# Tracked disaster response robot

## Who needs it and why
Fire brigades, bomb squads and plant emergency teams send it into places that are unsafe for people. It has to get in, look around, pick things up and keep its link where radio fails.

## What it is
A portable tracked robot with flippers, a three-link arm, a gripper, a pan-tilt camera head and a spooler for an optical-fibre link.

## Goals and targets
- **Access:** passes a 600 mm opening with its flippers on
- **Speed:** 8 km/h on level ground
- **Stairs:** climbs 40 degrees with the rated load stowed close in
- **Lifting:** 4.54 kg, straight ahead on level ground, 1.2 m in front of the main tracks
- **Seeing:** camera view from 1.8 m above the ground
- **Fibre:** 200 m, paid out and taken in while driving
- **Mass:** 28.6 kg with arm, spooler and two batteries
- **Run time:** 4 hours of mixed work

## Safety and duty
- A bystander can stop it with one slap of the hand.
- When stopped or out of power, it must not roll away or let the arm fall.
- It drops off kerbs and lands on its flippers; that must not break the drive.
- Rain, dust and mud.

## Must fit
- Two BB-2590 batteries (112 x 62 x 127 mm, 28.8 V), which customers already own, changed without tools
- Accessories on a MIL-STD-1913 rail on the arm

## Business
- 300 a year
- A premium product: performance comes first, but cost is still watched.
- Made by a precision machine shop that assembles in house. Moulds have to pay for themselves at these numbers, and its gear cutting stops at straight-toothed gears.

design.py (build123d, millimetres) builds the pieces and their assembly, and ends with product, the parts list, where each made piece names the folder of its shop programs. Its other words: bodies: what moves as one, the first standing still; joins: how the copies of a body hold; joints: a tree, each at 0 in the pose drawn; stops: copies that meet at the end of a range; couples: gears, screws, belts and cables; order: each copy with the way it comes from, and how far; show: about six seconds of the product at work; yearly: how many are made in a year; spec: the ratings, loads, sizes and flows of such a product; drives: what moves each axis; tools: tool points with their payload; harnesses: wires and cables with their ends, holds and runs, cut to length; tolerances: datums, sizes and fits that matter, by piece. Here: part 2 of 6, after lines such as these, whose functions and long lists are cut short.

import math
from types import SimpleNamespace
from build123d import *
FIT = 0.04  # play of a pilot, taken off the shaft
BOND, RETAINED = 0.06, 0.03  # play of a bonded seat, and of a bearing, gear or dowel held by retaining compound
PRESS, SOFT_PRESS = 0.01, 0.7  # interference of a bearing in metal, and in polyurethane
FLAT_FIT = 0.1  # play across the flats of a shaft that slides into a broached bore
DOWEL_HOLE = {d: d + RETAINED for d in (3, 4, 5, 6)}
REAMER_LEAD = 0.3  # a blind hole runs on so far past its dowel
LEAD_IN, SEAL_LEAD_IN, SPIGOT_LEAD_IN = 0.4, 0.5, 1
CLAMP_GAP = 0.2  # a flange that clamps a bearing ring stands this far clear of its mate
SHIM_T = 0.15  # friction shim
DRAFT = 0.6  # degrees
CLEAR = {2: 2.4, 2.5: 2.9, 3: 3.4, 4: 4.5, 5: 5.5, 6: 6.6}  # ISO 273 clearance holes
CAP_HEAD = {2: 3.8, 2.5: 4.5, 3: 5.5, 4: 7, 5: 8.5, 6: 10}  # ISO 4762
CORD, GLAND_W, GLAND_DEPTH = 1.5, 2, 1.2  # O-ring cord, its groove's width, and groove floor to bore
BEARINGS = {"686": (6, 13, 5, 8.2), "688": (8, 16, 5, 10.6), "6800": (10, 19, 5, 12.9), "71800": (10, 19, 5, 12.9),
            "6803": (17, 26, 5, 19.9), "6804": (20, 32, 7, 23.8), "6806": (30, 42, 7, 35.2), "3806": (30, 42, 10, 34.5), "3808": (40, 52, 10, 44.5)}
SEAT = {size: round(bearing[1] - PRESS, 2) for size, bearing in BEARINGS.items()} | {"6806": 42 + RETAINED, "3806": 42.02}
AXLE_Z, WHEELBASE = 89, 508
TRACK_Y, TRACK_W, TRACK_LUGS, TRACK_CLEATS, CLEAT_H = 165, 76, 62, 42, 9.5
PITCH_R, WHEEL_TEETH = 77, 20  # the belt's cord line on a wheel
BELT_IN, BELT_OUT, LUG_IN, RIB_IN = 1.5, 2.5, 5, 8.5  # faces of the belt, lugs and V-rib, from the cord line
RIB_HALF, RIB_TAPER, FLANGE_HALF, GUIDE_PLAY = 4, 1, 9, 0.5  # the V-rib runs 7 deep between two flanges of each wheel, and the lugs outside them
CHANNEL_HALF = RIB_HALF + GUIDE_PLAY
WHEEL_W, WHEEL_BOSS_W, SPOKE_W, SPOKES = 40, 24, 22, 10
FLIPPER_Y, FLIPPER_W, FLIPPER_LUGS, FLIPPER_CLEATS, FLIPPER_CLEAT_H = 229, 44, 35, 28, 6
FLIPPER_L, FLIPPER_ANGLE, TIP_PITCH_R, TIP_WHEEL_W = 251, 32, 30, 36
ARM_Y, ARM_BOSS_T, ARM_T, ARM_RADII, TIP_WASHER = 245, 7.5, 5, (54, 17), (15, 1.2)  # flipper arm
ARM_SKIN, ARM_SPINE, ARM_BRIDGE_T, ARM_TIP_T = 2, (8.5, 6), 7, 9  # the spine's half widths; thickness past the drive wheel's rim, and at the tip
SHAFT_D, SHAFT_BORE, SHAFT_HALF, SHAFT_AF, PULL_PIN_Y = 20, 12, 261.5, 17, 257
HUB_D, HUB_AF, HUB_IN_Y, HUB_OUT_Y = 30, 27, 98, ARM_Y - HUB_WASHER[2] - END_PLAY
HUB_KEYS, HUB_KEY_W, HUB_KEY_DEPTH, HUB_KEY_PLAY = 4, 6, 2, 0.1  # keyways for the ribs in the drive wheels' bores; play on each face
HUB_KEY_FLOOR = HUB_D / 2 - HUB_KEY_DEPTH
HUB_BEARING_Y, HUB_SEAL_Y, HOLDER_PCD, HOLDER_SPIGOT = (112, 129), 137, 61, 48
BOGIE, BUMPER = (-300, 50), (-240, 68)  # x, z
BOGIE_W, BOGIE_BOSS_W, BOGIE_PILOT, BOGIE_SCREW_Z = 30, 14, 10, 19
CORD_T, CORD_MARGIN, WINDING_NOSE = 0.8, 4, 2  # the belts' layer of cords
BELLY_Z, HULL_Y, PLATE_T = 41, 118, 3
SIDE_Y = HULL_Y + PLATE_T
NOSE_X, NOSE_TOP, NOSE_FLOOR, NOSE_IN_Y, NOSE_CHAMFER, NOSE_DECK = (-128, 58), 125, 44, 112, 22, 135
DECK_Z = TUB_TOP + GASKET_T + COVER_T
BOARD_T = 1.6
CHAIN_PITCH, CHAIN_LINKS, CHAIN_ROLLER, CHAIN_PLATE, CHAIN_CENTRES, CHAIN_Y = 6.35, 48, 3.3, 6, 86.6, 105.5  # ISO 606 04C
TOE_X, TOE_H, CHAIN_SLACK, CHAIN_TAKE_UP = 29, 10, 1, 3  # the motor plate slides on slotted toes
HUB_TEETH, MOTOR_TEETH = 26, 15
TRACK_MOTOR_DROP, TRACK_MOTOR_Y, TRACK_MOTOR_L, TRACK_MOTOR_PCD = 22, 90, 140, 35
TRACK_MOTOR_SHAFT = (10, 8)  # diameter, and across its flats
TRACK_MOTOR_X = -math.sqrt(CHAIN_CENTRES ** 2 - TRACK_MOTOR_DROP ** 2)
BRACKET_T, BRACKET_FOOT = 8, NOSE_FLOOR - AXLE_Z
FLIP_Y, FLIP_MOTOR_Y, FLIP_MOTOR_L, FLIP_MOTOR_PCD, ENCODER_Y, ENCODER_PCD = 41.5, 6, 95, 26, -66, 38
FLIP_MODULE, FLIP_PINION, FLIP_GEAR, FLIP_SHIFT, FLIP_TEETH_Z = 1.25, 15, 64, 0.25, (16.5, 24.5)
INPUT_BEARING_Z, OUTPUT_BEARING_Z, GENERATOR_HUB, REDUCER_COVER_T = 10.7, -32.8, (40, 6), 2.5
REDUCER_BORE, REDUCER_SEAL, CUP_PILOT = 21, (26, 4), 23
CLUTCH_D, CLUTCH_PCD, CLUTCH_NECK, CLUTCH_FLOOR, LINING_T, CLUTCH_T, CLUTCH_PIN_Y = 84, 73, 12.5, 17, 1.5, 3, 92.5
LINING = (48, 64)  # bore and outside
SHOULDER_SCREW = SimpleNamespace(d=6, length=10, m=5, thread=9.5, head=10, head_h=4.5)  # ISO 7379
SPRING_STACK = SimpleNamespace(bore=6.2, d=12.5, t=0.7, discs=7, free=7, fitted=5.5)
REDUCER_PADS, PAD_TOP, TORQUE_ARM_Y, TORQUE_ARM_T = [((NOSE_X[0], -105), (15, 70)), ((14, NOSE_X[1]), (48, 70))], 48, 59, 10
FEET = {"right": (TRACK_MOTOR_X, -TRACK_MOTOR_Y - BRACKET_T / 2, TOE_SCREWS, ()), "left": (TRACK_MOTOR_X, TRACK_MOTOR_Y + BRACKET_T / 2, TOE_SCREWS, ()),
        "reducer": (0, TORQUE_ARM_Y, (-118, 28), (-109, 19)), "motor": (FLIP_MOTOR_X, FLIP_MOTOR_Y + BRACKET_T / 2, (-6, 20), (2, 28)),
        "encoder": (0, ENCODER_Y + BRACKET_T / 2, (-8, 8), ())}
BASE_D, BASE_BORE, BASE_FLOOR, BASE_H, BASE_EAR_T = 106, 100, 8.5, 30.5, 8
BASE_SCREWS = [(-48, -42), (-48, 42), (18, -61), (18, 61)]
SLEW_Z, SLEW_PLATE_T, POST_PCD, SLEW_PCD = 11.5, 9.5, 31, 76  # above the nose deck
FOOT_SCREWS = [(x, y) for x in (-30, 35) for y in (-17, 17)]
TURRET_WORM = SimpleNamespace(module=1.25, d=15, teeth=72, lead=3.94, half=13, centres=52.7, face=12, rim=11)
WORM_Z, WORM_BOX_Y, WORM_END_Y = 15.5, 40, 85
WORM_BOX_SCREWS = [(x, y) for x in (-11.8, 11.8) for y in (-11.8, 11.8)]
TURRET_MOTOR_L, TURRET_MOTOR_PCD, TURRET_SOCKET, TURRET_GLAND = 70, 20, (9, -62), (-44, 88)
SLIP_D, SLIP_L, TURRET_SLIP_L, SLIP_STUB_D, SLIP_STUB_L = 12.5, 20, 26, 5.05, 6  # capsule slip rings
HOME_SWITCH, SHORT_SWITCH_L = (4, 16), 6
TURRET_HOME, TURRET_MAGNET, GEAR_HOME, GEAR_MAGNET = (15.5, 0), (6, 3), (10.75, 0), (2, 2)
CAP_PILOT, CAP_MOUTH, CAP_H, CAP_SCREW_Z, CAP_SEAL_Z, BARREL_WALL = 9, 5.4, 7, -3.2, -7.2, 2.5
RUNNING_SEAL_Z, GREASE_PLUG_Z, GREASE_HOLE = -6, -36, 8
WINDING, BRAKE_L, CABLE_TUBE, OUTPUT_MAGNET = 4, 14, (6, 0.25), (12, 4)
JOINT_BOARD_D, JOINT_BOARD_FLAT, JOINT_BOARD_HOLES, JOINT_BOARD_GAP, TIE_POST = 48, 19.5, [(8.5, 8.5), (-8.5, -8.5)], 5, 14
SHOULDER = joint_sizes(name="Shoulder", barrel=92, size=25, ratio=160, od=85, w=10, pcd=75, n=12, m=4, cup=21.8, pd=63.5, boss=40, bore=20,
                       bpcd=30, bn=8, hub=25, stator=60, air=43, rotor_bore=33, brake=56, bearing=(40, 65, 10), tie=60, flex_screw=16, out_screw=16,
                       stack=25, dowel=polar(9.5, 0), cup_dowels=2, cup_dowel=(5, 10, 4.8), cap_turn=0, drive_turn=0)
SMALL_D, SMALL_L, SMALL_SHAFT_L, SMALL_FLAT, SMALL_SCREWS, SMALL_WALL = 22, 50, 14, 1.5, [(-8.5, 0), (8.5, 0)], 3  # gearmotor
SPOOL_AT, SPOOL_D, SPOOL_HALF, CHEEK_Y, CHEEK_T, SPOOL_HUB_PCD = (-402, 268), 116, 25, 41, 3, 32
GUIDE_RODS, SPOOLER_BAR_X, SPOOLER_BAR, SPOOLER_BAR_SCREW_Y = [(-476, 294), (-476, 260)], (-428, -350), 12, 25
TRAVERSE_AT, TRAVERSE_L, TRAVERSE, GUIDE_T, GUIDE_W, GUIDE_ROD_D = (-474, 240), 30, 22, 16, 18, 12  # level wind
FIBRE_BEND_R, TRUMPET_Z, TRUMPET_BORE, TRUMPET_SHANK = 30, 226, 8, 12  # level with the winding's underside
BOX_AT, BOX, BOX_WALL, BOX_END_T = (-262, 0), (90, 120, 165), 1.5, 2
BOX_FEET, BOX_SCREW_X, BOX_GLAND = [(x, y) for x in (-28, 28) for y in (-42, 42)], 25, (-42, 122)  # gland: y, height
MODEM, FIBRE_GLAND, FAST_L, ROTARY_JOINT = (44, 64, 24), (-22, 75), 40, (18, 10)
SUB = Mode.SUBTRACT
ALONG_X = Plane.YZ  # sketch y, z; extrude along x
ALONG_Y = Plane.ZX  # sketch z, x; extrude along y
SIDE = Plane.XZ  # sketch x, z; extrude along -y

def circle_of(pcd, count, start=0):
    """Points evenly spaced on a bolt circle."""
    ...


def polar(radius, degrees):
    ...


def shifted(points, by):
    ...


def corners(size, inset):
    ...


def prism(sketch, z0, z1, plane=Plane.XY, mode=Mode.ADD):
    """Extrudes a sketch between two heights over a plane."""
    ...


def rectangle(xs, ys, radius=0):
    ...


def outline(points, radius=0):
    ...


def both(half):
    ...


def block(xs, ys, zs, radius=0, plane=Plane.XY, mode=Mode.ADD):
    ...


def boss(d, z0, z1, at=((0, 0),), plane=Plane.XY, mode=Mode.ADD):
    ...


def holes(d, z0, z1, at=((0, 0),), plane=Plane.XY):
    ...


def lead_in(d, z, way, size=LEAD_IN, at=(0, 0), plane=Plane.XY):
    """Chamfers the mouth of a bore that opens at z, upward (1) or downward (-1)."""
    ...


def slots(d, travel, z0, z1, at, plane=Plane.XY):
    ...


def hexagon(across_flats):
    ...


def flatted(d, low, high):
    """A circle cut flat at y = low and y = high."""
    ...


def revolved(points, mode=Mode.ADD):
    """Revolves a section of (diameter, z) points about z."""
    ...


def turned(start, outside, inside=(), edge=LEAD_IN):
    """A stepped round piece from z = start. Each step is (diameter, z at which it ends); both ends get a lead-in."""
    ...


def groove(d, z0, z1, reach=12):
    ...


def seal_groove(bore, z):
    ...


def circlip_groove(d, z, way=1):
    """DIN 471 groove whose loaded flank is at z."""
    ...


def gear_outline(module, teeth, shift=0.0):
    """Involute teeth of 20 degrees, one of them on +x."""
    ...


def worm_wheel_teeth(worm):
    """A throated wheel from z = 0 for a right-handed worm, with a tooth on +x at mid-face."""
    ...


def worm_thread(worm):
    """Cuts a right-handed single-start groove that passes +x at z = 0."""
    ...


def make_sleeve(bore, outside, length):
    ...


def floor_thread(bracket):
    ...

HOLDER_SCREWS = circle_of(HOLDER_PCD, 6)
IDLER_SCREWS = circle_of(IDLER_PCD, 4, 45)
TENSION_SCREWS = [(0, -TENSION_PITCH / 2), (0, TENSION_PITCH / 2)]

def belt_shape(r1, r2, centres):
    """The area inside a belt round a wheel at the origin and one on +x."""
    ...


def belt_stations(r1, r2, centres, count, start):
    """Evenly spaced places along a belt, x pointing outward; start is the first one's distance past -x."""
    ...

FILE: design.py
def belt_cords(tip_r, centres, width):
    with BuildPart() as cords:  # drawn as one band
        prism(belt_shape(PITCH_R + CORD_T / 2, tip_r + CORD_T / 2, centres), *both(width / 2 - CORD_MARGIN))
        prism(belt_shape(PITCH_R - CORD_T / 2, tip_r - CORD_T / 2, centres), *both(width / 2), mode=SUB)
    return cords.part


def belt(tip_r, centres, width, lugs, cleats, cleat_h, turn):
    shape = lambda out: belt_shape(PITCH_R + out, tip_r + out, centres)
    stations = belt_stations(PITCH_R, tip_r, centres, 2 * lugs, PITCH_R * math.radians(180 / WHEEL_TEETH - turn))
    with BuildPart() as track:
        with BuildSketch():
            add(shape(BELT_OUT))
            add(shape(-BELT_IN), mode=SUB)
            with Locations(*stations[::2]):
                Polygon((-LUG_IN, -3), (0, -5), (0, 5), (-LUG_IN, 3), align=None)
            with Locations(*stations[1::2]):  # left by the mould's noses, which hold the cords on their line
                add(rectangle((-LUG_IN, 0.1 - CORD_T / 2), both(WINDING_NOSE / 2)), mode=SUB)
            with Locations(*belt_stations(PITCH_R, tip_r, centres, cleats, 0)):
                Polygon((0, -4), (BELT_OUT + cleat_h, -2), (BELT_OUT + cleat_h, 2), (0, 4), align=None)
        extrude(amount=width / 2, both=True)
        prism(shape(-BELT_IN), *both(FLANGE_HALF + GUIDE_PLAY), mode=SUB)  # lanes for the wheels' flanges
        with BuildPart() as rib:
            prism(shape(0), *both(RIB_HALF))
            prism(shape(-RIB_IN), *both(RIB_HALF), mode=SUB)
            for end in (0, -1):
                flank = rib.faces().filter_by(Plane.XY).sort_by(Axis.Z)[end]
                chamfer(flank.inner_wires()[0].edges(), RIB_IN - BELT_IN - 1, RIB_TAPER, reference=flank)
            with BuildSketch():  # notches, which close as the rib bends round the smaller wheel
                mouth = round(math.pi * PITCH_R / WHEEL_TEETH * (RIB_IN + 1) / tip_r + 0.3, 1)
                with Locations(*stations[1::2]):
                    Polygon((-RIB_IN - 1, -mouth), (-BELT_IN - 0.5, -0.8), (-BELT_IN - 0.5, 0.8), (-RIB_IN - 1, mouth), align=None)
            extrude(amount=RIB_HALF, both=True, mode=SUB)
        add(belt_cords(tip_r, centres, width), mode=SUB)
    return track.part


def make_main_track_cords():
    return belt_cords(PITCH_R, WHEELBASE, TRACK_W)


def make_flipper_track_cords():
    return belt_cords(TIP_PITCH_R, FLIPPER_L, FLIPPER_W)


def make_main_track():
    return belt(PITCH_R, WHEELBASE, TRACK_W, TRACK_LUGS, TRACK_CLEATS, CLEAT_H, 0)


def make_flipper_track():
    return belt(TIP_PITCH_R, FLIPPER_L, FLIPPER_W, FLIPPER_LUGS, FLIPPER_CLEATS, FLIPPER_CLEAT_H, FLIPPER_ANGLE)


RIM_D, FLANGE_D, CHANNEL_D = (2 * (PITCH_R - depth) for depth in (LUG_IN, BELT_IN, RIB_IN + GUIDE_PLAY))


def rib_channel(reach=10):
    """Section of the channel in which the V-rib runs, as (diameter, z)."""
    wall = [(CHANNEL_D, CHANNEL_HALF - RIB_TAPER), (FLANGE_D - 2, CHANNEL_HALF), (FLANGE_D + reach, CHANNEL_HALF + reach / 50)]
    return [(d, -z) for d, z in wall] + wall[::-1]


def guiding_rim(cord_r, half, lug_gap=0):
    """Steps of a turned wheel: a tread under the lugs and a flange on each side of the rib's channel."""
    tread, flange = 2 * (cord_r - LUG_IN - lug_gap), 2 * (cord_r - BELT_IN)
    return [(tread, -FLANGE_HALF), (flange, -CHANNEL_HALF), (2 * (cord_r - RIB_IN - GUIDE_PLAY), CHANNEL_HALF), (flange, FLANGE_HALF), (tread, half)]


def spoked_wheel(toothed):
    """Rim, curved spokes and a solid boss, drafted both ways from the middle."""
    half, hub = WHEEL_W / 2, WHEEL_BOSS_W / 2
    with BuildPart() as wheel:
        side = [(FLANGE_D - 0.1, FLANGE_HALF - 0.5), (RIM_D, FLANGE_HALF), (RIM_D - 0.4, half), (RIM_D - 5, half), (RIM_D - 5.5, 8), (CHANNEL_D - 5, CHANNEL_HALF)]
        revolved([(FLANGE_D + 0.1, 0), *side, (CHANNEL_D - 5.2, 0), *[(d, -z) for d, z in side[::-1]]])
        revolved([(0, -hub), (39, -hub), (39.4, 0), (39, hub), (0, hub)])
        with BuildSketch(mode=Mode.PRIVATE) as spoke:
            with BuildLine():
                lead = ThreePointArc(polar(18, -5.5), polar(46, 9.5), polar(RIM_D / 2 - 1.5, 36))
                trail = ThreePointArc(polar(18, 5.5), polar(46, 14), polar(RIM_D / 2 - 1.5, 40))
                Line(lead @ 0, trail @ 0)
                Line(lead @ 1, trail @ 1)
            make_face()
        features = [(spoke.sketch, SPOKE_W / 2, SPOKES)]
        if toothed:
            tip = PITCH_R - BELT_IN - 0.15
            features.append((outline([(RIM_D / 2 - 1.5, -5.5), (tip, -3.5), (tip, 3.5), (RIM_D / 2 - 1.5, 5.5)]), half, WHEEL_TEETH))
        for sketch, reach, count in features:
            feature = extrude(sketch, amount=reach, both=True, taper=DRAFT, mode=Mode.PRIVATE)
            with PolarLocations(0, count):
                add(feature)
        revolved(rib_channel(), SUB)
    return wheel.part


def make_drive_wheel():
    with BuildPart() as wheel:
        add(spoked_wheel(True))
        with BuildSketch(mode=Mode.PRIVATE) as bore:
            Circle((HUB_D + 0.1) / 2)
            rib = rectangle((HUB_KEY_FLOOR + HUB_KEY_PLAY, HUB_D), both(HUB_KEY_W / 2 - HUB_KEY_PLAY))
            with PolarLocations(0, HUB_KEYS):
                add(rib, mode=SUB)
        prism(bore.sketch, *both(WHEEL_BOSS_W / 2), mode=SUB)
    return wheel.part


def make_idler_wheel():
    half, seat = WHEEL_BOSS_W / 2, BEARINGS["6804"][1] - SOFT_PRESS
    with BuildPart() as wheel:
        add(spoked_wheel(False))
        revolved([(0, -half), (seat, -half), (seat, 7 - half), (29.2, 7 - half), (29, 0), (29.2, half - 7), (seat, half - 7), (seat, half), (0, half)], SUB)
    return wheel.part


def make_tip_wheel():
    side, half = TIP_WHEEL_W / 2, WHEEL_BOSS_W / 2
    with BuildPart() as wheel:
        turned(-side, guiding_rim(TIP_PITCH_R, side), [(40, -half), (18.95, 5 - half), (16.5, half - 5), (18.95, half), (40, side)])  # two 6800 seats
    return wheel.part


TIP_AXLE_END = ARM_Y + ARM_BOSS_T + ARM_T - ARM_TIP_T - FLIPPER_Y


def make_tip_axle():
    half = WHEEL_BOSS_W / 2
    with BuildPart() as axle:
        turned(-half - 3, [(10 - RETAINED, half), (12.5, half + 1), (20, TIP_AXLE_END)])
        circlip_groove(10, -half, -1)
        holes(5, TIP_AXLE_END - 12.5, TIP_AXLE_END)
    return axle.part


def make_flipper_arm():
    """A spine on the inner face keeps the tip wheel in line: 310 N of belt pull toe it by 0.4 degree."""
    top, (root, tip), plate = ARM_BOSS_T + ARM_T, ARM_SPINE, belt_shape(*ARM_RADII, FLIPPER_L)
    rim_in, rim_out, tip_from = RIM_D / 2 - 5.5, FLANGE_D / 2 + 2, FLIPPER_L - TIP_PITCH_R + 2
    with BuildPart() as arm:
        prism(plate, ARM_BOSS_T, top)
        with BuildSketch(mode=Mode.PRIVATE) as spine:
            Circle(28)
            add(rectangle((0, rim_in - 1), both(root)))
            fillet([v for v in spine.vertices() if 0 < v.X < 28], 4.2)
            add(outline([(rim_out, -root), (tip_from, -tip), (tip_from, tip), (rim_out, root)]))
        prism(spine.sketch, 0, top)
        for xs, thickness in (((rim_in - 8, rim_out + 8), ARM_BRIDGE_T), ((tip_from - 6, 2 * FLIPPER_L), ARM_TIP_T)):
            with BuildSketch(mode=Mode.PRIVATE) as pad:
                add(spine.sketch)
                add(rectangle(xs, both(ARM_RADII[0])))
                fillet([v for v in pad.vertices() if round(v.X, 3) in xs and abs(v.Y) < root + 1], 4.2)
            prism(pad.sketch, top - thickness, top)
        prism(plate, 0, top, mode=Mode.INTERSECT)
        with BuildSketch(mode=Mode.PRIVATE) as pockets:  # on the inner face
            add(belt_shape(ARM_RADII[0] - 3, ARM_RADII[1] - 3, FLIPPER_L))
            Circle(29, mode=SUB)
            for xs in (both(10), (rim_in - 9, rim_out + 9), (tip_from - 7, 2 * FLIPPER_L)):
                add(rectangle(xs, both(ARM_RADII[0])), mode=SUB)
            add(outline([(0, -root - 2), (tip_from, -tip - 1), (tip_from, tip + 1), (0, root + 2)]), mode=SUB)
            fillet(pockets.vertices(), 4.2)
        prism(pockets.sketch, ARM_BOSS_T, top - ARM_SKIN, mode=SUB)
        holes(46, PULL_PIN_Y - 2.5 - ARM_Y, top)
        block(both(6.5), both(60), (PULL_PIN_Y - 2.5 - ARM_Y, top), mode=SUB)  # way of the pull pin
        prism(hexagon(SHAFT_AF), 0, top, mode=SUB)
        slots(CLEAR[5], 5, 0, top, [(FLIPPER_L, 0)])
    return arm.part


def make_cross_shaft():
    with BuildPart() as shaft:
        boss(SHAFT_D - FIT, *both(ARM_Y))
        prism(hexagon(SHAFT_AF - FLAT_FIT), *both(SHAFT_HALF))
        holes(SHAFT_BORE, *both(SHAFT_HALF))
        holes(5.1, *both(SHAFT_D), [(-PULL_PIN_Y, 0), (PULL_PIN_Y, 0)], ALONG_Y)
        holes(DOWEL_HOLE[6], *both(SHAFT_D), [(-CLUTCH_PIN_Y, 0)], ALONG_Y)
    return shaft.part


def make_pull_pin():
    with BuildPart() as pin:
        turned(-14, [(5, SHAFT_AF / 2 + 1)])
        block(both(6), both(2), (SHAFT_AF / 2, 20), 1.5)
        holes(6, *both(2), [(15, 0)], ALONG_Y)
        with Locations((1.9, 0, -SHAFT_AF / 2 - 1)):  # the sprung ball
            Sphere(1.1)
    return pin.part


def make_drive_hub():
    """z is the distance from the robot's middle. The sprocket drives it by two flats, and it drives the wheels by keyways."""
    collar, wheel = HUB_BEARING_Y[1] + 7, TRACK_Y - WHEEL_BOSS_W / 2
    with BuildPart() as hub:
        turned(HUB_IN_Y, [(HUB_D - RETAINED, collar), (35, wheel), (HUB_D, HUB_OUT_Y)], [(23, HUB_IN_Y + 15), (22, HUB_OUT_Y - 17.5), (23, HUB_OUT_Y)])
        circlip_groove(HUB_D, NOSE_IN_Y - 10, -1)
        circlip_groove(HUB_D, FLIPPER_Y + WHEEL_BOSS_W / 2)
        for ys in ((-HUB_D, -HUB_AF / 2), (HUB_AF / 2, HUB_D)):
            block(both(HUB_D), ys, (HUB_IN_Y, NOSE_IN_Y), mode=SUB)
        slot = rectangle((wheel - HUB_KEY_W / 2, HUB_OUT_Y + HUB_KEY_W), both(HUB_KEY_W / 2), 2.8)  # its round end lies in the collar
        keyway = extrude(ALONG_Y.offset(HUB_KEY_FLOOR) * slot, amount=HUB_D / 2, dir=ALONG_Y.z_dir, mode=Mode.PRIVATE)
        with PolarLocations(0, HUB_KEYS):
            add(keyway, mode=SUB)
    return hub.part


def make_hub_holder():
    inner, outer = HUB_BEARING_Y
    with BuildPart() as holder:
        turned(inner, [(HOLDER_SPIGOT - FIT, SIDE_Y), (70, SIDE_Y + 4), (52, HUB_SEAL_Y + 7)], [(SEAT["6806"], inner + 7), (39, outer), (SEAT["6806"], HUB_SEAL_Y), (47, HUB_SEAL_Y + 7)])
        seal_groove(HOLDER_SPIGOT, (NOSE_IN_Y + HULL_Y) / 2)
        holes(CLEAR[4], SIDE_Y, SIDE_Y + 4, HOLDER_SCREWS)
    return holder.part


def make_hub_seal():
    with BuildPart() as seal:
        revolved([(47, 0), (47, 7), (44, 7), (44, 2), (39.5, 2), (39.5, 6.5), (38, 6.5), (35, 5), (38, 2), (38, 0)])
    return seal.part


def make_wheel_spacer():
    with BuildPart() as spacer:
        length = FLIPPER_Y - TRACK_Y - WHEEL_BOSS_W
        turned(0, [(34, length)], [(HUB_D + 0.1, length)])
    return spacer.part


def make_idler_axle():
    inner = TRACK_Y - WHEEL_BOSS_W / 2 - SIDE_Y
    with BuildPart() as axle:
        turned(0, [(48, 8), (23.5, inner), (20 - RETAINED, inner + WHEEL_BOSS_W + 4)], [(13, inner + WHEEL_BOSS_W + 4)])
        circlip_groove(20, inner + WHEEL_BOSS_W)
        holes(5, 0, 8, IDLER_SCREWS)
    return axle.part


def make_tension_block():
    with BuildPart() as tension:
        block(both(6), both(15), (0, 10), 2)
        holes(4, 0, 10, TENSION_SCREWS)
        holes(5, -6, 6, [(0, 5)], ALONG_X)
    return tension.part


def make_bogie_roller():
    """Its flanges roll in the belt's smooth lanes; its treads stand just over the lugs, and keep the belt from twisting."""
    half = BOGIE_BOSS_W / 2
    with BuildPart() as roller:
        turned(-BOGIE_W / 2, guiding_rim(BOGIE[1] - AXLE_Z + PITCH_R, BOGIE_W / 2, 0.3),
               [(57, -half), (25.95, 5 - half), (23.5, half - 5), (25.95, half), (57, BOGIE_W / 2)])  # two 6803 seats
    return roller.part


def make_bogie_pin():
    inner = TRACK_Y - BOGIE_BOSS_W / 2 - SIDE_Y
    end = inner + BOGIE_BOSS_W + 3
    with BuildPart() as pin:
        turned(0.2 - PLATE_T, [(BOGIE_PILOT - 0.1, 0), (36, 4), (19.5, inner), (17 - RETAINED, end)], [(CLEAR[5], BOGIE_SCREW_Z), (10, end)])
        circlip_groove(17, inner + BOGIE_BOSS_W)
    return pin.part


def make_side_bumper():
    reach = TRACK_Y + TRACK_W / 2 - SIDE_Y
    with BuildPart() as bumper:
        turned(0, [(22, reach - 22), (36, reach)], [(CLEAR[4], 31), (9, reach)], 1)
    return bumper.part


# ================================================================ track drives
def sprocket_radius(teeth):
    return CHAIN_PITCH / 2 / math.sin(math.pi / teeth)


def sprocket_outline(teeth):
    """A roller's seat lies on +x."""
    with BuildSketch() as gap:
        with BuildLine():
            seat = ThreePointArc(polar(1.7, 120), (-1.7, 0), polar(1.7, 240))
            Polyline(seat @ 1, (3, -3.7), (3, 3.7), seat @ 0)
        make_face()
    with BuildSketch() as sketch:
        Circle(sprocket_radius(teeth) + 1.5)
        with PolarLocations(sprocket_radius(teeth), teeth):
            add(gap.sketch, mode=SUB)
    return sketch.sketch


CHAIN_ANGLE = math.degrees(math.atan2(-TRACK_MOTOR_DROP, TRACK_MOTOR_X))
CHAIN_RADII = (sprocket_radius(HUB_TEETH), sprocket_radius(MOTOR_TEETH))
CHAIN_PINS = belt_stations(*CHAIN_RADII, CHAIN_CENTRES, CHAIN_LINKS, -CHAIN_RADII[0] * math.radians((CHAIN_ANGLE + 180) % (360 / HUB_TEETH)))


def make_chain():
    (r1, r2), half = CHAIN_RADII, CHAIN_PLATE / 2
    with BuildPart() as chain:
        with BuildSketch(mode=Mode.PRIVATE) as plates:
            add(belt_shape(r1 + half, r2 + half, CHAIN_CENTRES))
            add(belt_shape(r1 - half, r2 - half, CHAIN_CENTRES), mode=SUB)
        prism(plates.sketch, 1.6, 3.4)
        prism(plates.sketch, -3.4, -1.6)
        boss(CHAIN_ROLLER, -3.9, 3.9, CHAIN_PINS)
    return chain.part


def make_hub_sprocket():
    zs = (NOSE_IN_Y - 10 - CHAIN_Y, NOSE_IN_Y - CHAIN_Y)
    with BuildPart() as sprocket:
        prism(sprocket_outline(HUB_TEETH), -1.4, 1.4)
        boss(35, *zs)
        with BuildSketch(mode=Mode.PRIVATE) as bore:
            add(flatted(HUB_D + 0.2, *both((HUB_AF + FIT) / 2)))
        prism(bore.sketch, *zs, mode=SUB)
    return sprocket.part


def motor_sprocket_bore():
    d, across_flats = TRACK_MOTOR_SHAFT
    return flatted(d + FIT, *both((across_flats + FLAT_FIT) / 2))


def make_motor_sprocket():
    with BuildPart() as sprocket:
        prism(sprocket_outline(MOTOR_TEETH), -1.4, 1.4)
        boss(20, -7.5, 2.5)
        prism(motor_sprocket_bore(), -7.5, 2.5, mode=SUB)
    return sprocket.part


def make_track_motor():
    with BuildPart() as motor:
        turned(-TRACK_MOTOR_L, [(32, -117), (40, -46), (42, 0), (26, 2)], [(0, -10), (12.1, 2)])
        holes(4, -8, 0, circle_of(TRACK_MOTOR_PCD, 4, 45))
    return motor.part


def make_track_motor_shaft():
    seat, (d, across_flats) = CHAIN_Y - TRACK_MOTOR_Y, TRACK_MOTOR_SHAFT
    with BuildPart() as shaft:
        boss(12, -10, seat - 7.5)
        prism(flatted(d, *both(across_flats / 2)), seat - 7.5, seat + 5)
        circlip_groove(d, seat + 2.5)
    return shaft.part


def bracket_feet(bracket, middle=BRACKET_T / 2, sole=BRACKET_FOOT):
    *_, screws, dowels = FEET[bracket]
    holes(floor_thread(bracket), sole, sole + 2.5 + 2 * floor_thread(bracket), [(middle, x) for x in screws], ALONG_Y)
    if dowels:
        holes(DOWEL_HOLE[4], sole, sole + 8, [(middle, x) for x in dowels], ALONG_Y)


def make_track_motor_plate():
    """Serves either side: the right motor takes the lower seat, the left one the upper. It is pushed back until the chain is taut, and clamped by its toes."""
    toe, travel = BRACKET_FOOT + TOE_H, CHAIN_SLACK + CHAIN_TAKE_UP
    side = [(TOE_X + 7, BRACKET_FOOT), (TOE_X + 7, toe), (20, toe), (20, 41)]
    with BuildPart() as plate:
        with BuildSketch() as sketch:
            add(outline(side + [(-x, y) for x, y in side[::-1]]))
            fillet([v for v in sketch.vertices() if abs(v.X) < TOE_X], 2.6)
        extrude(amount=BRACKET_T)
        for y in both(TRACK_MOTOR_DROP):
            holes(26.1, 0, BRACKET_T, [(0, y)])
            holes(CLEAR[4], 0, BRACKET_T, shifted(circle_of(TRACK_MOTOR_PCD, 4, 45), (0, y)))
        slots(CLEAR[4], travel, -toe, -BRACKET_FOOT, [(x, BRACKET_T / 2) for x in both(TOE_X)], SIDE)
    return plate.part


# ================================================================ flipper drive
CLUTCH_SCREWS = circle_of(CLUTCH_PCD, 12, 15)
CLUTCH_RIM = CLUTCH_FLOOR + 2 * (LINING_T + CLUTCH_T) + SPRING_STACK.fitted - SHOULDER_SCREW.length  # the screws' shoulders on it set the springs
FLIP_MOTOR_SCREWS = circle_of(FLIP_MOTOR_PCD, 4, 45)
ENCODER_SCREWS = circle_of(ENCODER_PCD, 2, 90)


def make_reducer_bracket():
    """Houses the cup and the output bearing, and centres the circular spline by two lips; the torque arm reaches from the nose's front wall to its rear wall."""
    sole, arm, floor = PAD_TOP - AXLE_Z, FLIP_Y - TORQUE_ARM_Y, OUTPUT_BEARING_Z + BEARINGS["3808"][2]
    with BuildPart() as bracket:
        prism(outline([(-44, sole), (29, sole), (44, -18), (44, 18), (20, 42.5), (-20, 42.5), (-44, 18)]), -BRACKET_T, 3)
        holes(SHOULDER.od, 0, 3)
        block(both(34), both(50), (0, 3), mode=SUB)
        with BuildSketch(mode=Mode.PRIVATE) as barrel:
            Circle(35)
            add(outline([(-123, sole), (33.5, sole), (33.5, 0), (-44, 0), (-44, -16), (-76, -26), (-123, -26)]))
            fillet([v for v in barrel.vertices() if -45 < v.X < -34 and -17 < v.Y < 1], 4.2)
        prism(barrel.sketch, arm - TORQUE_ARM_T / 2, -BRACKET_T)
        block((-123, -44), (sole, 0), (arm + TORQUE_ARM_T / 2, 0), mode=SUB)
        boss(70, floor - 2.5, arm - TORQUE_ARM_T / 2)
        boss(58, OUTPUT_BEARING_Z - 1, floor)
        holes(SHOULDER.pd + 2.5, floor, 0)
        holes(SEAT["3808"], OUTPUT_BEARING_Z, floor)
        lead_in(SEAT["3808"], floor, 1)
        holes(49, OUTPUT_BEARING_Z - 1, floor)
        holes(4, -BRACKET_T - 2, 0, tie_screws(SHOULDER))
        bracket_feet("reducer", arm, sole)
    return bracket.part


def make_reducer_cover():
    """Carries the input bearing; two lips centre it on the circular spline."""
    j, shoulder = SHOULDER, INPUT_BEARING_Z + BEARINGS["3806"][2]
    with BuildPart() as cover:
        prism(flatted(j.od + 5, *both(j.od / 2)), j.w - 3, j.w + REDUCER_COVER_T)
        holes(j.od, j.w - 3, j.w)
        block(both(20), both(j.od), (j.w - 3, j.w), mode=SUB)
        boss(48, j.w, shoulder + 1)
        holes(j.pd + 2.5, j.w, INPUT_BEARING_Z)
        holes(SEAT["3806"], j.w, shoulder)
        lead_in(SEAT["3806"], INPUT_BEARING_Z, -1)
        holes(39, j.w, shoulder + 1)
        holes(CLEAR[4], j.w, j.w + REDUCER_COVER_T, tie_screws(j))
    return cover.part

def make_reducer_shaft():
    """Hollow; it has a flat for the wave generator's set screw, and two for the gear."""
    d, _, width, _ = BEARINGS["3806"]
    start, end = -GENERATOR_HUB[1], FLIP_TEETH_Z[1] + 3.5
    with BuildPart() as shaft:
        turned(start, [(d + PRESS, SHOULDER.w - 0.3), (34, INPUT_BEARING_Z), (d + PRESS, end)],
               [(REDUCER_SEAL[0], start + REDUCER_SEAL[1]), (REDUCER_BORE, end)], 0.3)
        circlip_groove(d, FLIP_TEETH_Z[1])
        block(both(d), (d / 2 - 0.5, d), (start, 0), mode=SUB)
        for ys in ((-d, -HUB_AF / 2), (HUB_AF / 2, d)):
            block(both(d), ys, (INPUT_BEARING_Z + width, end), mode=SUB)
    return shaft.part


def make_reducer_seal():
    (d, width), lip = REDUCER_SEAL, SHAFT_D - FIT
    with BuildPart() as seal:
        revolved([(d, 0), (d, width), (d - 2, width), (d - 2, 1.5), (lip + 2.5, 1.5), (lip + 1.5, width - 0.3), (lip, width - 1), (lip + 1.5, 0)])
    return seal.part


def make_flipper_motor_bracket():
    with BuildPart() as bracket:
        prism(outline([(-12.6, BRACKET_FOOT), (35, BRACKET_FOOT), (35, -31), (12.6, -31), (12.6, 15), (-12.6, 15)], 4.2), 0, BRACKET_T)
        holes(14.1, 0, BRACKET_T)
        holes(CLEAR[2.5], 0, BRACKET_T, FLIP_MOTOR_SCREWS)
        bracket_feet("motor")
    return bracket.part


def make_encoder_bracket():
    with BuildPart() as bracket:
        block(both(15), (BRACKET_FOOT, 24), (0, BRACKET_T), 2)
        holes(22, 0, BRACKET_T)
        holes(3, 0, BRACKET_T, ENCODER_SCREWS)
        bracket_feet("encoder")
    return bracket.part


def make_encoder_body():
    with BuildPart() as body:
        turned(0, [(45, 10)], [(26.1, 10)])
        holes(CLEAR[3], 0, 10, ENCODER_SCREWS)
    return body.part


def make_flipper_motor():
    with BuildPart() as motor:
        turned(-FLIP_MOTOR_L, [(32, -71), (35, 0), (14, 2)], [(0, -10), (6.1, 2)])
        holes(2.5, -6, 0, FLIP_MOTOR_SCREWS)
    return motor.part


def make_motor_shaft(d, length, flat_from):
    with BuildPart() as shaft:
        boss(d, -10, length)
        block(both(d), (d / 2 - 0.5, d), (flat_from, length), mode=SUB)
    return shaft.part


def pinion_bore():
    return flatted(6.02, -6, 2.52)


def make_flipper_pinion():
    with BuildPart() as pinion:
        prism(gear_outline(FLIP_MODULE, FLIP_PINION, FLIP_SHIFT), 0, 9)
        prism(pinion_bore(), 0, 9, mode=SUB)
    return pinion.part


def flipper_gear_bore():
    return flatted(BEARINGS["3806"][0] + FIT, *both((HUB_AF + FIT) / 2))


def make_flipper_gear():
    """Dished, so that its teeth run round the input bearing."""
    (low, high), hub = FLIP_TEETH_Z, INPUT_BEARING_Z + BEARINGS["3806"][2]
    with BuildPart() as gear:
        prism(gear_outline(FLIP_MODULE, FLIP_GEAR, -FLIP_SHIFT), low, high)
        holes(69, low, high - 2)
        boss(34.5, hub, high)
        prism(flipper_gear_bore(), hub, high, mode=SUB)
        holes(12.5, low, high, circle_of(52, 8))
    return gear.part


def make_flipper_wave_generator():
    (hub, length), face = GENERATOR_HUB, SHOULDER.w - 0.3
    with BuildPart() as generator:
        turned(-length, [(hub, 0), (0.95 * SHOULDER.pd, face)], [(BEARINGS["3806"][0], face)], 0.3)
        holes(3, 0, hub, [(-length / 2, 0)], ALONG_Y)
    return generator.part


def make_clutch_drum():
    """The reducer's output: it pilots the cup, and runs in the output bearing. Blind holes and a lip seal keep the grease from the linings."""
    (bore, _, _, ring), (pin, _, depth) = BEARINGS["3808"], SHOULDER.cup_dowel
    with BuildPart() as drum:
        turned(-3, [(CUP_PILOT - 0.02, SHIM_T), (bore + PRESS, -OUTPUT_BEARING_Z - SHOULDER.cup), (ring - 0.5, CLUTCH_NECK), (CLUTCH_D, CLUTCH_RIM)],
               [(REDUCER_BORE, CLUTCH_FLOOR - REDUCER_SEAL[1]), (REDUCER_SEAL[0], CLUTCH_FLOOR), (LINING[1] + 1, CLUTCH_RIM)], 0.3)
        holes(4, 0, 10, flex_screws(SHOULDER))
        holes(DOWEL_HOLE[pin], 0, SHIM_T + depth + REAMER_LEAD, [(x, -y) for x, y in cup_dowels(SHOULDER)])
        holes(SHOULDER_SCREW.m, CLUTCH_NECK, CLUTCH_RIM, CLUTCH_SCREWS)
    return drum.part


def make_clutch_lining():
    return make_sleeve(*LINING, LINING_T)


CLUTCH_DISC_Y = FLIP_Y + SHOULDER.cup + CLUTCH_FLOOR + LINING_T


def make_clutch_disc():
    """Loose on the cross shaft, to which its pin passes torque alone."""
    end = HUB_IN_Y - 0.5 - CLUTCH_DISC_Y
    with BuildPart() as disc:
        turned(0, [(LINING[1], CLUTCH_T), (30, end)], [(SHAFT_D + 0.3, end)])
        holes(DOWEL_HOLE[6], -15, 15, [(CLUTCH_PIN_Y - CLUTCH_DISC_Y, 0)], ALONG_Y)
    return disc.part


def make_clutch_plate():
    with BuildPart() as plate:
        boss(CLUTCH_D, 0, CLUTCH_T)
        holes(LINING[0] - 2, 0, CLUTCH_T)
        holes(SHOULDER_SCREW.d + 0.2, 0, CLUTCH_T, CLUTCH_SCREWS)
    return plate.part


# ================================================================ fibre spooler
SPOOLER_BARS = [(x, DECK_Z + SPOOLER_BAR / 2) for x in SPOOLER_BAR_X]
SPOOL_HUB_SCREWS = circle_of(SPOOL_HUB_PCD, 3, 90)
SPOOL_SET_Z, SPOOL_HUB_SET_Z, TETHER_SLOT, TETHER_SLOT_FLOOR = -CHEEK_Y + 7, -SPOOL_HALF - 4, (-10, 22), -2.5
SPOOL_AXLE_END, ROTOR_DOG = CHEEK_Y + CHEEK_T + 9, (3, 3)  # the dog's width and length


def make_spooler_cheek():
    with BuildPart() as cheek:
        prism(outline([(-440, DECK_Z), (-338, DECK_Z), (-318, 150), (-318, 262), (-362, 306), (-487, 306), (-487, 232), (-460, 190), (-460, 125)], 8), 0, CHEEK_T)
        block((-440, -340), (118, 190), (0, CHEEK_T), 12, mode=SUB)
        holes(CLEAR[4], 0, CHEEK_T, GUIDE_RODS + SPOOLER_BARS)
        holes(10.2, 0, CHEEK_T, [SPOOL_AT, TRAVERSE_AT])
        holes(CLEAR[2.5], 0, CHEEK_T, shifted(SMALL_SCREWS, SPOOL_AT) + shifted(SMALL_SCREWS, TRAVERSE_AT))
        holes(CLEAR[3], 0, CHEEK_T, shifted(SPOOL_HUB_SCREWS, SPOOL_AT))
    return cheek.part


def make_spooler_bar():
    with BuildPart() as bar:
        block(both(SPOOLER_BAR / 2), both(SPOOLER_BAR / 2), both(CHEEK_Y))
        for s in (-1, 1):
            holes(4, s * (CHEEK_Y - 11), s * CHEEK_Y)
            holes(CLEAR[4], *both(SPOOLER_BAR), [(s * SPOOLER_BAR_SCREW_Y, 0)], ALONG_Y)
    return bar.part


def make_guide_rod():
    """Its collar stops the fibre guide: one rod's on the left, the other's on the right."""
    with BuildPart() as rod:
        turned(-CHEEK_Y, [(19, -TRAVERSE - GUIDE_T / 2), (GUIDE_ROD_D, CHEEK_Y)])
        for s in (-1, 1):
            holes(4, s * (CHEEK_Y - 11), s * CHEEK_Y)
    return rod.part


def make_fibre_guide():
    """Slides on both rods, and is the nut of the traverse spindle."""
    rods = shifted(GUIDE_RODS, (-TRAVERSE_AT[0], -TRAVERSE_AT[1]))
    rear, front, top, eye = rods[0][0] - GUIDE_W / 2, rods[0][0] + GUIDE_W / 2, rods[0][1] + 9, TRUMPET_Z - TRAVERSE_AT[1]
    with BuildPart() as guide:
        block((rear, front), (eye - 10, top), both(GUIDE_T / 2), 2)
        holes(GUIDE_ROD_D + 0.3, *both(GUIDE_T / 2), rods)
        holes(6, *both(GUIDE_T / 2))
        holes(TRUMPET_SHANK, rear, front, [(eye, 0)], ALONG_X)
    return guide.part


def make_fibre_trumpet():
    """The tether bends at radius 30 in it: by up to 15 degrees toward the spool (it needs 8), and by up to 90 any way over the bell."""
    bend, wall, shank = FIBRE_BEND_R, 2, TRUMPET_SHANK / 2 + 0.04
    rim, bell, throat = TRUMPET_BORE / 2 + bend, -4, -GUIDE_W + bend * math.sin(math.radians(15))
    on_arc = lambda radius, degrees, z: shifted([polar(radius, degrees)], (rim, z))[0]
    mouth, root, back = on_arc(bend, 195, throat), on_arc(bend - wall, 155, bell), on_arc(bend - wall, 112, bell)
    with BuildPart() as trumpet:
        with BuildSketch(Plane.XZ):
            with BuildLine():
                RadiusArc(mouth, on_arc(bend, 180, throat), bend)
                Line(on_arc(bend, 180, throat), on_arc(bend, 180, bell))
                RadiusArc(on_arc(bend, 180, bell), (rim, bell + bend), bend)
                RadiusArc((rim, bell + bend), (rim + 1, bell + bend - 1), 1)
                Polyline((rim + 1, bell + bend - 1), (rim + 1, back[1]), back)
                RadiusArc(root, back, bend - wall)
                Polyline(root, (root[0], 0), (shank, 0), (shank, LEAD_IN - GUIDE_W), (shank - LEAD_IN, -GUIDE_W), mouth)
            make_face()
        revolve(axis=Axis.Z)
    return trumpet.part


def make_traverse_spindle():
    with BuildPart() as spindle:
        turned(-10, [(6, 2 * CHEEK_Y), (4, 2 * (CHEEK_Y + CHEEK_T))])
    return spindle.part


def make_spindle_bush():
    with BuildPart() as bush:
        turned(-CHEEK_T, [(10.28, 0), (21, 3)], [(4.1, 1), (0, 3)])
    return bush.part


def make_spool_hub():
    with BuildPart() as hub:
        turned(0, [(48, 9)], [(SEAT["688"], 5), (13.5, 9)], 1)
        holes(3, 0, 9, SPOOL_HUB_SCREWS)
    return hub.part


def make_spool_axle():
    with BuildPart() as axle:
        turned(3 - CHEEK_Y, [(12, CHEEK_Y - 2), (9.6, CHEEK_Y + CHEEK_T), (8 - RETAINED, SPOOL_AXLE_END)])
        holes(4.05, 3 - CHEEK_Y, 14 - CHEEK_Y)
        holes(3, 0, 6, [(SPOOL_SET_Z, 0)], ALONG_Y)
        # the 0.9 tether's inner end sweeps at radius 30 from the spool's hollow through the slot, into the bore and the rotary joint's rotor
        holes(4.5, SPOOL_HALF - 7, SPOOL_AXLE_END)
        block(both(ROTOR_DOG[0] / 2 + 0.05), (SPOOL_AXLE_END - ROTOR_DOG[1] - 0.9, SPOOL_AXLE_END + 2), both(6), 1.3, ALONG_X, SUB)  # drives the rotor's dog
        block(TETHER_SLOT, both(1.75), (TETHER_SLOT_FLOOR, 6), 1.6, ALONG_Y, SUB)
    return axle.part


def make_rotary_joint():
    d, length = ROTARY_JOINT
    with BuildPart() as joint:
        turned(-3.5, [(13.5 - BOND, 0), (d, length)], [(9, 0.5), (8.1, 5), (0, length)])
    return joint.part


def make_rotary_joint_rotor():
    """Its ferrule and dog lie loose in the spool axle's end, so that the axle turns it and neither the tether nor its own bearings are strained."""
    width, length = ROTOR_DOG
    with BuildPart() as rotor:
        turned(-7, [(4, 0.5), (8, 5)], edge=0.3)
        prism(flatted(7.5, *both(width / 2)), 0.5 - length, 1)
    return rotor.part


def make_fibre_spool():
    with BuildPart() as spool:
        turned(-SPOOL_HALF - 10, [(22, -SPOOL_HALF), (SPOOL_D, 3 - SPOOL_HALF), (96, SPOOL_HALF - 3), (SPOOL_D, SPOOL_HALF)], [(12 + FIT, 3 - SPOOL_HALF), (60, SPOOL_HALF)])
        holes(3, 0, 11, [(SPOOL_HUB_SET_Z, 0)], ALONG_Y)
    return spool.part


BOX_SCREWS = [(-BOX_SCREW_X, 4), (BOX_SCREW_X, 4)]


def make_modem_box():
    with BuildPart() as box:
        block(both(BOX[0] / 2), both(BOX[1] / 2), (0, BOX[2]), 6)
        block(both(BOX[0] / 2 - BOX_WALL), both(BOX[1] / 2 - BOX_WALL), (0, BOX[2]), 6 - BOX_WALL, mode=SUB)
        holes(CLEAR[3], *both(BOX[1]), BOX_SCREWS + [(x, BOX[2] - z) for x, z in BOX_SCREWS], SIDE)
        holes(8, 0, BOX[0], [BOX_GLAND], ALONG_X)
        holes(8, -BOX[0], 0, [FIBRE_GLAND], ALONG_X)
    return box.part


def make_modem_box_lid():
    x, y = BOX[0] / 2 - BOX_WALL - 0.2, BOX[1] / 2 - BOX_WALL - 0.05
    with BuildPart() as lid:
        block(both(BOX[0] / 2), both(BOX[1] / 2), (-BOX_END_T, 0), 6)
        block(both(x), both(y), (0, 8), 4.5)
        block(both(x - 2), both(y - 6), (0, 8), 6.5, mode=SUB)
        holes(3, *both(BOX[1]), BOX_SCREWS, SIDE)
    return lid.part


def make_modem_box_floor():
    with BuildPart() as floor:
        add(make_modem_box_lid())
        boss(7, 0, 8, corners(MODEM, 4))
        holes(3, 0, 8, corners(MODEM, 4))
        holes(CLEAR[4], -BOX_END_T, 0, BOX_FEET)
    return floor.part


# ================================================================ turret; z = 0 is the nose deck
SLEW_TOP = SLEW_Z + SHOULDER.bearing[2]
POST_SCREWS = circle_of(POST_PCD, 6, 30)
SLEW_SCREWS = circle_of(SLEW_PCD, 8)
TURRET_MOTOR_SCREWS = circle_of(TURRET_MOTOR_PCD, 4)
TURRET_MOTOR_COUNTERBORE = 5.5  # DIN 974-1 for M2.5
BASE_SEAL_D, SLEW_COLLAR = 44, (82, 3)


def make_arm_base():
    worm = (TURRET_WORM.centres, WORM_Z)
    with BuildPart() as base:
        with BuildSketch(mode=Mode.PRIVATE) as wall:
            Circle(BASE_D / 2)
            add(rectangle((0, worm[0] + 15.5), both(WORM_BOX_Y)))
            fillet([v for v in wall.vertices() if 0 < v.X < BASE_D / 2], 8.5)
        prism(wall.sketch, 0, BASE_H)
        with BuildSketch(mode=Mode.PRIVATE) as foot:
            add(wall.sketch)
            add(outline([(-56, -48), (26, -72), (26, 72), (-56, 48)], 7))
            fillet([v for v in foot.vertices() if abs(v.X - 26) < 1e-4 and abs(v.Y) < 50], 4.5)
        prism(foot.sketch, 0, BASE_EAR_T)
        holes(BASE_BORE, BASE_FLOOR, BASE_H)
        lead_in(BASE_BORE, BASE_H, 1, SEAL_LEAD_IN)
        boss(46, BASE_FLOOR, SLEW_Z)
        holes(20, 0, SLEW_Z)
        holes(BASE_SEAL_D + 2 * CORD, 0, GLAND_DEPTH)
        block((0, TURRET_HOME[0] + 3), both(3.25), (0, SLEW_Z), 3.2, mode=SUB)  # for the home switch's lead
        holes(CLEAR[4], 0, SLEW_Z, POST_SCREWS)
        holes(7.5, 0, 4.5, POST_SCREWS)
        holes(CLEAR[6], 0, BASE_EAR_T, BASE_SCREWS)
        holes(18, *both(WORM_BOX_Y), [worm], SIDE)
        for s in (-1, 1):
            holes(SEAT["71800"], s * (WORM_BOX_Y - 5), s * WORM_BOX_Y, [worm], SIDE)
            lead_in(SEAT["71800"], s * WORM_BOX_Y, s, at=worm, plane=SIDE)
            holes(2.5, s * (WORM_BOX_Y - 7.5), s * WORM_BOX_Y, shifted(WORM_BOX_SCREWS, worm), SIDE)
    return base.part


SLIP_TOP = SLEW_TOP + 3


def make_turret_post():
    with BuildPart() as post:
        turned(SLEW_Z - 4, [(20 - FIT, SLEW_Z + CLAMP_GAP), (SHOULDER.bearing[0], SLEW_TOP), (46, SLIP_TOP)], [(SLIP_D, SLIP_TOP)])
        holes(4, SLEW_Z, SLIP_TOP, POST_SCREWS)
        holes(HOME_SWITCH[0] + 0.1, SLEW_Z, SLIP_TOP, [TURRET_HOME])
    return post.part


def make_turret_wheel():
    with BuildPart() as wheel:
        worm_wheel_teeth(TURRET_WORM)
        holes(58, 0, TURRET_WORM.face)
        holes(SHOULDER.bearing[1], 2, TURRET_WORM.face)
        holes(SLEW_COLLAR[0] + 0.5, TURRET_WORM.face - SLEW_COLLAR[1] - CLAMP_GAP, TURRET_WORM.face)
        holes(CLEAR[3], 0, TURRET_WORM.face, SLEW_SCREWS)
        holes(6.2, 0, 3.2, SLEW_SCREWS)
    return wheel.part


def make_turret_plate():
    """Its collar centres it on the slewing bearing's outer ring, which it clamps into the wheel."""
    collar, depth = SLEW_COLLAR
    with BuildPart() as plate:
        turned(-depth, [(collar, 3.5), (BASE_BORE - 0.3, SLEW_PLATE_T)], [(SHOULDER.bearing[1], 0), (56, 4), (5.1, SLEW_PLATE_T)])
        seal_groove(BASE_BORE, 6.5)
        holes(3, -depth, SLEW_PLATE_T, SLEW_SCREWS)
        holes(CLEAR[5], 0, SLEW_PLATE_T, FOOT_SCREWS)
        holes(9, -depth, 5.3, FOOT_SCREWS)
        holes(TURRET_MAGNET[0] + 0.1, 4, 4 + TURRET_MAGNET[1], [TURRET_HOME])
    return plate.part


def make_turret_worm():
    w, seat = TURRET_WORM, WORM_BOX_Y - 5
    with BuildPart() as worm:
        turned(-WORM_BOX_Y, [(10 + PRESS, -seat), (11.6, -w.half), (w.d + 2 * w.module, w.half), (11.6, seat), (10 + PRESS, WORM_BOX_Y)])
        worm_thread(w)
        for zs in ((-WORM_BOX_Y, 5 - WORM_BOX_Y), (WORM_BOX_Y - 5, WORM_BOX_Y)):  # for the motor's tang, and for a hand crank
            block(both(6), both(1.55), zs, mode=SUB)
    return worm.part


def make_worm_cover():
    length = WORM_END_Y - WORM_BOX_Y
    with BuildPart() as cover:
        block(both(15), both(15), (0, 3), 3)
        boss(27, 3, length)
        holes(16.5, 0, length)
        holes(CLEAR[2.5], 0, 3, WORM_BOX_SCREWS)
    return cover.part


def make_turret_motor_plate():
    with BuildPart() as plate:
        block(both(15), both(15), (0, 7), 3)
        holes(12.1, 0, 7)
        holes(16, 0, 0.5)
        holes(CLEAR[2.5], 0, 7, WORM_BOX_SCREWS + TURRET_MOTOR_SCREWS)
        holes(TURRET_MOTOR_COUNTERBORE, 0, 3, TURRET_MOTOR_SCREWS)
    return plate.part


def make_turret_motor():
    x, z = TURRET_SOCKET
    with BuildPart() as motor:
        turned(-TURRET_MOTOR_L, [(26, 0), (12, 2)], [(0, -10), (8.1, 2)])
        holes(2.5, -6, 0, TURRET_MOTOR_SCREWS)
        boss(14, x, x + 13, [(0, z)], ALONG_X)  # M12 socket, IEC 61076-2-101
        holes(12, x + 3.5, x + 13, [(0, z)], ALONG_X)
    return motor.part


def make_turret_motor_shaft():
    with BuildPart() as shaft:
        boss(8, -10, 7)
        prism(flatted(8, -1.53, 1.53), 7, 11.5)
    return shaft.part


def make_slip_ring_body(length):
    with BuildPart() as body:
        turned(-length, [(SLIP_D - BOND, 0)], [(0, -10), (SLIP_STUB_D + 0.1, 0)], 0.3)
    return body.part


def make_slip_ring_rotor():
    with BuildPart() as rotor:
        boss(SLIP_STUB_D, -10, SLIP_STUB_L)
    return rotor.part


# ================================================================ pitch joints: bought units
def tie_screws(j):
    return circle_of(j.pcd, j.n, 15)


def flex_screws(j):
    return circle_of(j.bpcd, j.bn)


def cup_dowels(j):
    """They stand between the cup's screws, under its washer, and carry the peak torque in shear."""
    return circle_of(j.bpcd, j.cup_dowels, 180 / j.bn)


def output_screws(j):
    return [at for at in circle_of(j.bpcd, j.bn, 180 / j.bn) if math.dist(at, j.dowel) > j.m]


def brake_screws(j):
    return circle_of(j.brake - 5, 2)


def make_circular_spline(j):
    with BuildPart() as ring:
        turned(0, [(j.od - 0.02, j.w)], [(1.002 * j.pd, j.w)])  # its fine teeth are drawn as a smooth face
        holes(j.m + 0.5, 0, j.w, tie_screws(j))
    return ring.part


def make_flexspline(j, bore=None):
    d, t, low, bore = 0.993 * j.pd, 0.012 * j.pd, -j.cup, bore or j.bore
    with BuildPart() as cup:
        revolved([(bore, low), (j.boss, low), (j.boss, low + t / 2), (d - 8 * t, low + t / 2), (d - t, low + 4 * t), (d - t, -t), (d, 0), (d, j.w),
                  (d - 3 * t, j.w), (d - 3 * t, low + 4.5 * t), (d - 9 * t, low + 1.5 * t), (j.boss, low + 1.5 * t), (j.boss, low + j.boss_t), (bore, low + j.boss_t)])
        holes(j.m + 0.5, low, 0, flex_screws(j))
        holes(DOWEL_HOLE[j.cup_dowel[0]], low, 0, cup_dowels(j))
    return cup.part


def make_wave_generator(j):
    with BuildPart() as generator:
        turned(-6, [(j.hub, 0), (0.95 * j.pd, j.w - 0.3), (12.5, j.motor_z - 1.3)], [(10, j.motor_z - 1.3)], 0.3)
        holes(3, 0, j.hub, [(-3, 0)], ALONG_Y)
    return generator.part


def make_friction_shim(j, bore=None):
    with BuildPart() as shim:
        boss(j.bearing[0] - 0.5, 0, SHIM_T)
        holes((bore or j.bore) + 0.1, 0, SHIM_T)
        holes(CLEAR[j.m], 0, SHIM_T, flex_screws(j))
        holes(j.cup_dowel[0] + 0.3, 0, SHIM_T, cup_dowels(j))
    return shim.part


def make_output_shim(j):
    """The hub's pilot and dowel hold it while the link goes on."""
    with BuildPart() as shim:
        boss(j.bearing[0] - 0.5, 0, SHIM_T)
        holes(12.1, 0, SHIM_T)
        holes(CLEAR[j.m], 0, SHIM_T, output_screws(j))
        holes(3.1, 0, SHIM_T, [j.dowel])
    return shim.part


def make_grease_plug():
    with BuildPart() as plug:
        turned(-3, [(GREASE_HOLE + 0.1, 0), (16, 1.5)])
    return plug.part


def make_flanged_bush(bore, seat, flange):
    with BuildPart() as bush:
        turned(-3, [(seat - BOND, 0), (flange, 1)], [(bore, 1)], 0)
        fillet(bush.edges().group_by(Axis.Z)[-1].sort_by(SortBy.RADIUS)[0], 0.9)
    return bush.part


def make_roller_inner_ring(j):
    bore, outside, width = j.bearing
    return make_sleeve(bore, (bore + outside) / 2 - 0.1, width)


def make_roller_outer_ring(j):
    bore, outside, width = j.bearing
    return make_sleeve((bore + outside) / 2, outside, width)


def make_stator(j):
    with BuildPart() as stator:
        turned(-WINDING, [(j.stator - 3.2, 0), (j.stator - 0.05, j.stack), (j.stator - 3.2, j.stack + WINDING)],
               [(j.air + 2.6, 0), (j.air, j.stack), (j.air + 2.6, j.stack + WINDING)], 1)
    return stator.part


def make_rotor(j):
    return make_sleeve(j.rotor_bore, j.air - 1, j.stack + 1)


def make_brake_body(j):
    with BuildPart() as body:
        turned(0, [(j.brake, BRAKE_L)], [(14.1, 1.5), (j.brake - 9, 4), (14.1, 7), (11, BRAKE_L)])
        holes(CLEAR[2], 0, BRAKE_L, brake_screws(j))
        holes(4.1, BRAKE_L - 2.5, BRAKE_L, brake_screws(j))
        holes(2, BRAKE_L - 5, BRAKE_L, JOINT_BOARD_HOLES)
    return body.part


def make_brake_disc(j):
    with BuildPart() as disc:
        turned(0.5, [(14, 1.55), (j.brake - 10, 3.95), (14, 6.5)], edge=0)
        prism(flatted(10.02, -6, 4.62), 0, 7, mode=SUB)
    return disc.part


def make_joint_board():
    with BuildPart() as board:
        prism(flatted(JOINT_BOARD_D, -JOINT_BOARD_D, JOINT_BOARD_FLAT), 0, BOARD_T)  # the motor's leads pass the flat
        holes(8, 0, BOARD_T)
        holes(2.2, 0, BOARD_T, JOINT_BOARD_HOLES)
    return board.part


# ================================================================ pitch joints: made pieces
def link_bore(j):
    return j.od + 1


def bearing_housing(j):
    _, outside, width = j.bearing
    top = j.bearing_z + width - 2 - CLAMP_GAP
    with BuildPart() as housing:
        turned(j.nose_z, [(j.od - FIT, top)], [(outside - 6, j.bearing_z), (outside, top)])
        holes(CLEAR[j.m], j.nose_z, top, tie_screws(j))
        holes(CAP_HEAD[j.m] + 1, j.nose_z, j.bearing_z - 1.5, tie_screws(j))
    return housing.part


def cup_housing(j):
    _, outside, width = j.bearing
    ring, room, lip = j.bearing_z + width, j.pd + 2.5, max(outside - 6, round(0.92 * j.pd))
    buttress = (room - lip) / 2
    with BuildPart() as housing:
        turned(ring - 2, [(j.od - FIT, 0)], [(outside, ring), (outside - 6, ring + 1.8 + buttress), (room, 0)])
        lead_in(lip, ring + 1.8 + buttress, 1, buttress)
        seal_groove(link_bore(j), RUNNING_SEAL_Z)
        holes(CLEAR[j.m], ring - 2, 0, tie_screws(j))
    return housing.part


def output_hub(j):
    (bore, _, width), (pin, _, depth) = j.bearing, j.cup_dowel
    with BuildPart() as hub:
        turned(j.bearing_z - 3, [(12 - FIT, j.link_z + SHIM_T), (bore - RETAINED, j.bearing_z + width), (bore + 6, -j.cup - SHIM_T), (j.bore - FIT, 3 - j.cup)],
               [(CABLE_TUBE[0] + RETAINED, 3 - j.cup)])
        holes(j.m, j.bearing_z, -j.cup, flex_screws(j) + output_screws(j))
        holes(DOWEL_HOLE[3], j.bearing_z, j.bearing_z + 6, [j.dowel])
        holes(DOWEL_HOLE[pin], -j.cup - SHIM_T - depth - REAMER_LEAD, -j.cup, cup_dowels(j))
    return hub.part


def cup_washer(j):
    with BuildPart() as washer:
        boss(j.boss, 0, 1.5)
        holes(j.bore + 1, 0, 1.5)
        holes(CLEAR[j.m], 0, 1.5, flex_screws(j))
    return washer.part


def cable_tube_length(j):
    return j.board_z + 6 - (j.bearing_z - 3)


def cable_tube(j):
    d, wall = CABLE_TUBE
    return make_sleeve(d - 2 * wall, d, cable_tube_length(j))


def motor_shield(j):
    z = j.motor_z
    with BuildPart() as shield:
        turned(j.w, [(j.od - FIT, z), (23, z + 3.7)], [(j.pd + 2.5, j.w + 0.7), (16.5, z - 1.3), (SEAT["6800"], z + 3.7)], 0.3)
        holes(CLEAR[j.m], j.w, z, tie_screws(j))
    return shield.part


def motor_housing(j):
    z = j.motor_z
    with BuildPart() as housing:
        turned(z, [(j.od - FIT, z + 3), (j.stator + 5, j.brake_z)],
               [(j.stator, z + 5 + j.stack), (j.stator - 2, j.brake_z - 6), (SEAT["6800"], j.brake_z - 1), (16.5, j.brake_z)])
        holes(CLEAR[j.m], z, z + 3, tie_screws(j))
        holes(2, j.brake_z - 6, j.brake_z, brake_screws(j))
        block(both(2.75), (j.lead_r - 2.25, j.od), (z + 7 + j.stack, j.brake_z), 2.6, mode=SUB)  # the leads' way past the brake
    return housing.part


def rotor_shaft(j):
    z, end = j.motor_z, j.brake_z + BRAKE_L + 2.5
    with BuildPart() as shaft:
        turned(-6, [(10 - RETAINED, z + 3.7), (12.5, z + 4.5), (j.rotor_bore - RETAINED, z + 5.5 + j.stack), (j.rotor_bore + 2, z + 7 + j.stack),
                    (12.5, j.brake_z - 6), (10 - RETAINED, end)], [(7, end)], 0.3)
        groove(14, z + 8.5, z + 1.5 + j.stack, j.rotor_bore)  # the rotor sits on two lands
        for zs in ((-6, 0), (j.brake_z, end)):  # flats for the set screw and the brake disc
            block(both(5), (4.6, 6), zs, mode=SUB)
    return shaft.part


def cap_bore(j):
    return j.barrel - 2 * BARREL_WALL


def cap_mouth(j, z, way, turn=0):
    """Wider than the O-ring as far as the screw holes reach, and then a lead-in."""
    holes(cap_bore(j) + 2 * SEAL_LEAD_IN, z - way * CAP_MOUTH, z)
    lead_in(cap_bore(j), z - way * CAP_MOUTH, way, SEAL_LEAD_IN)
    holes(CLEAR[3], *both(j.barrel), [(z + way * CAP_SCREW_Z, 0)], ALONG_Y.rotated((0, 0, turn)))


def joint_cap(j):
    r, pilot = j.barrel / 2, (cap_bore(j) - BOND) / 2
    with BuildPart() as cap:
        with BuildSketch(Plane.XZ):
            with BuildLine():
                wall = Polyline((r - 9, CAP_H), (0, CAP_H), (0, CAP_H - 2), (r - 10, CAP_H - 2), (pilot - 4, 1.5), (pilot - 4, -CAP_PILOT),
                                (pilot - LEAD_IN, -CAP_PILOT), (pilot, LEAD_IN - CAP_PILOT), (pilot, -CAP_MOUTH), (pilot + SEAL_LEAD_IN, -CAP_MOUTH),
                                (pilot + SEAL_LEAD_IN, 0), (r, 0), (r, 1))
                RadiusArc(wall @ 1, wall @ 0, -11)
            make_face()
        revolve(axis=Axis.Z)
        seal_groove(cap_bore(j), CAP_SEAL_Z)
        holes(3, *both(r), [(CAP_SCREW_Z, 0)], ALONG_Y)
    return cap.part
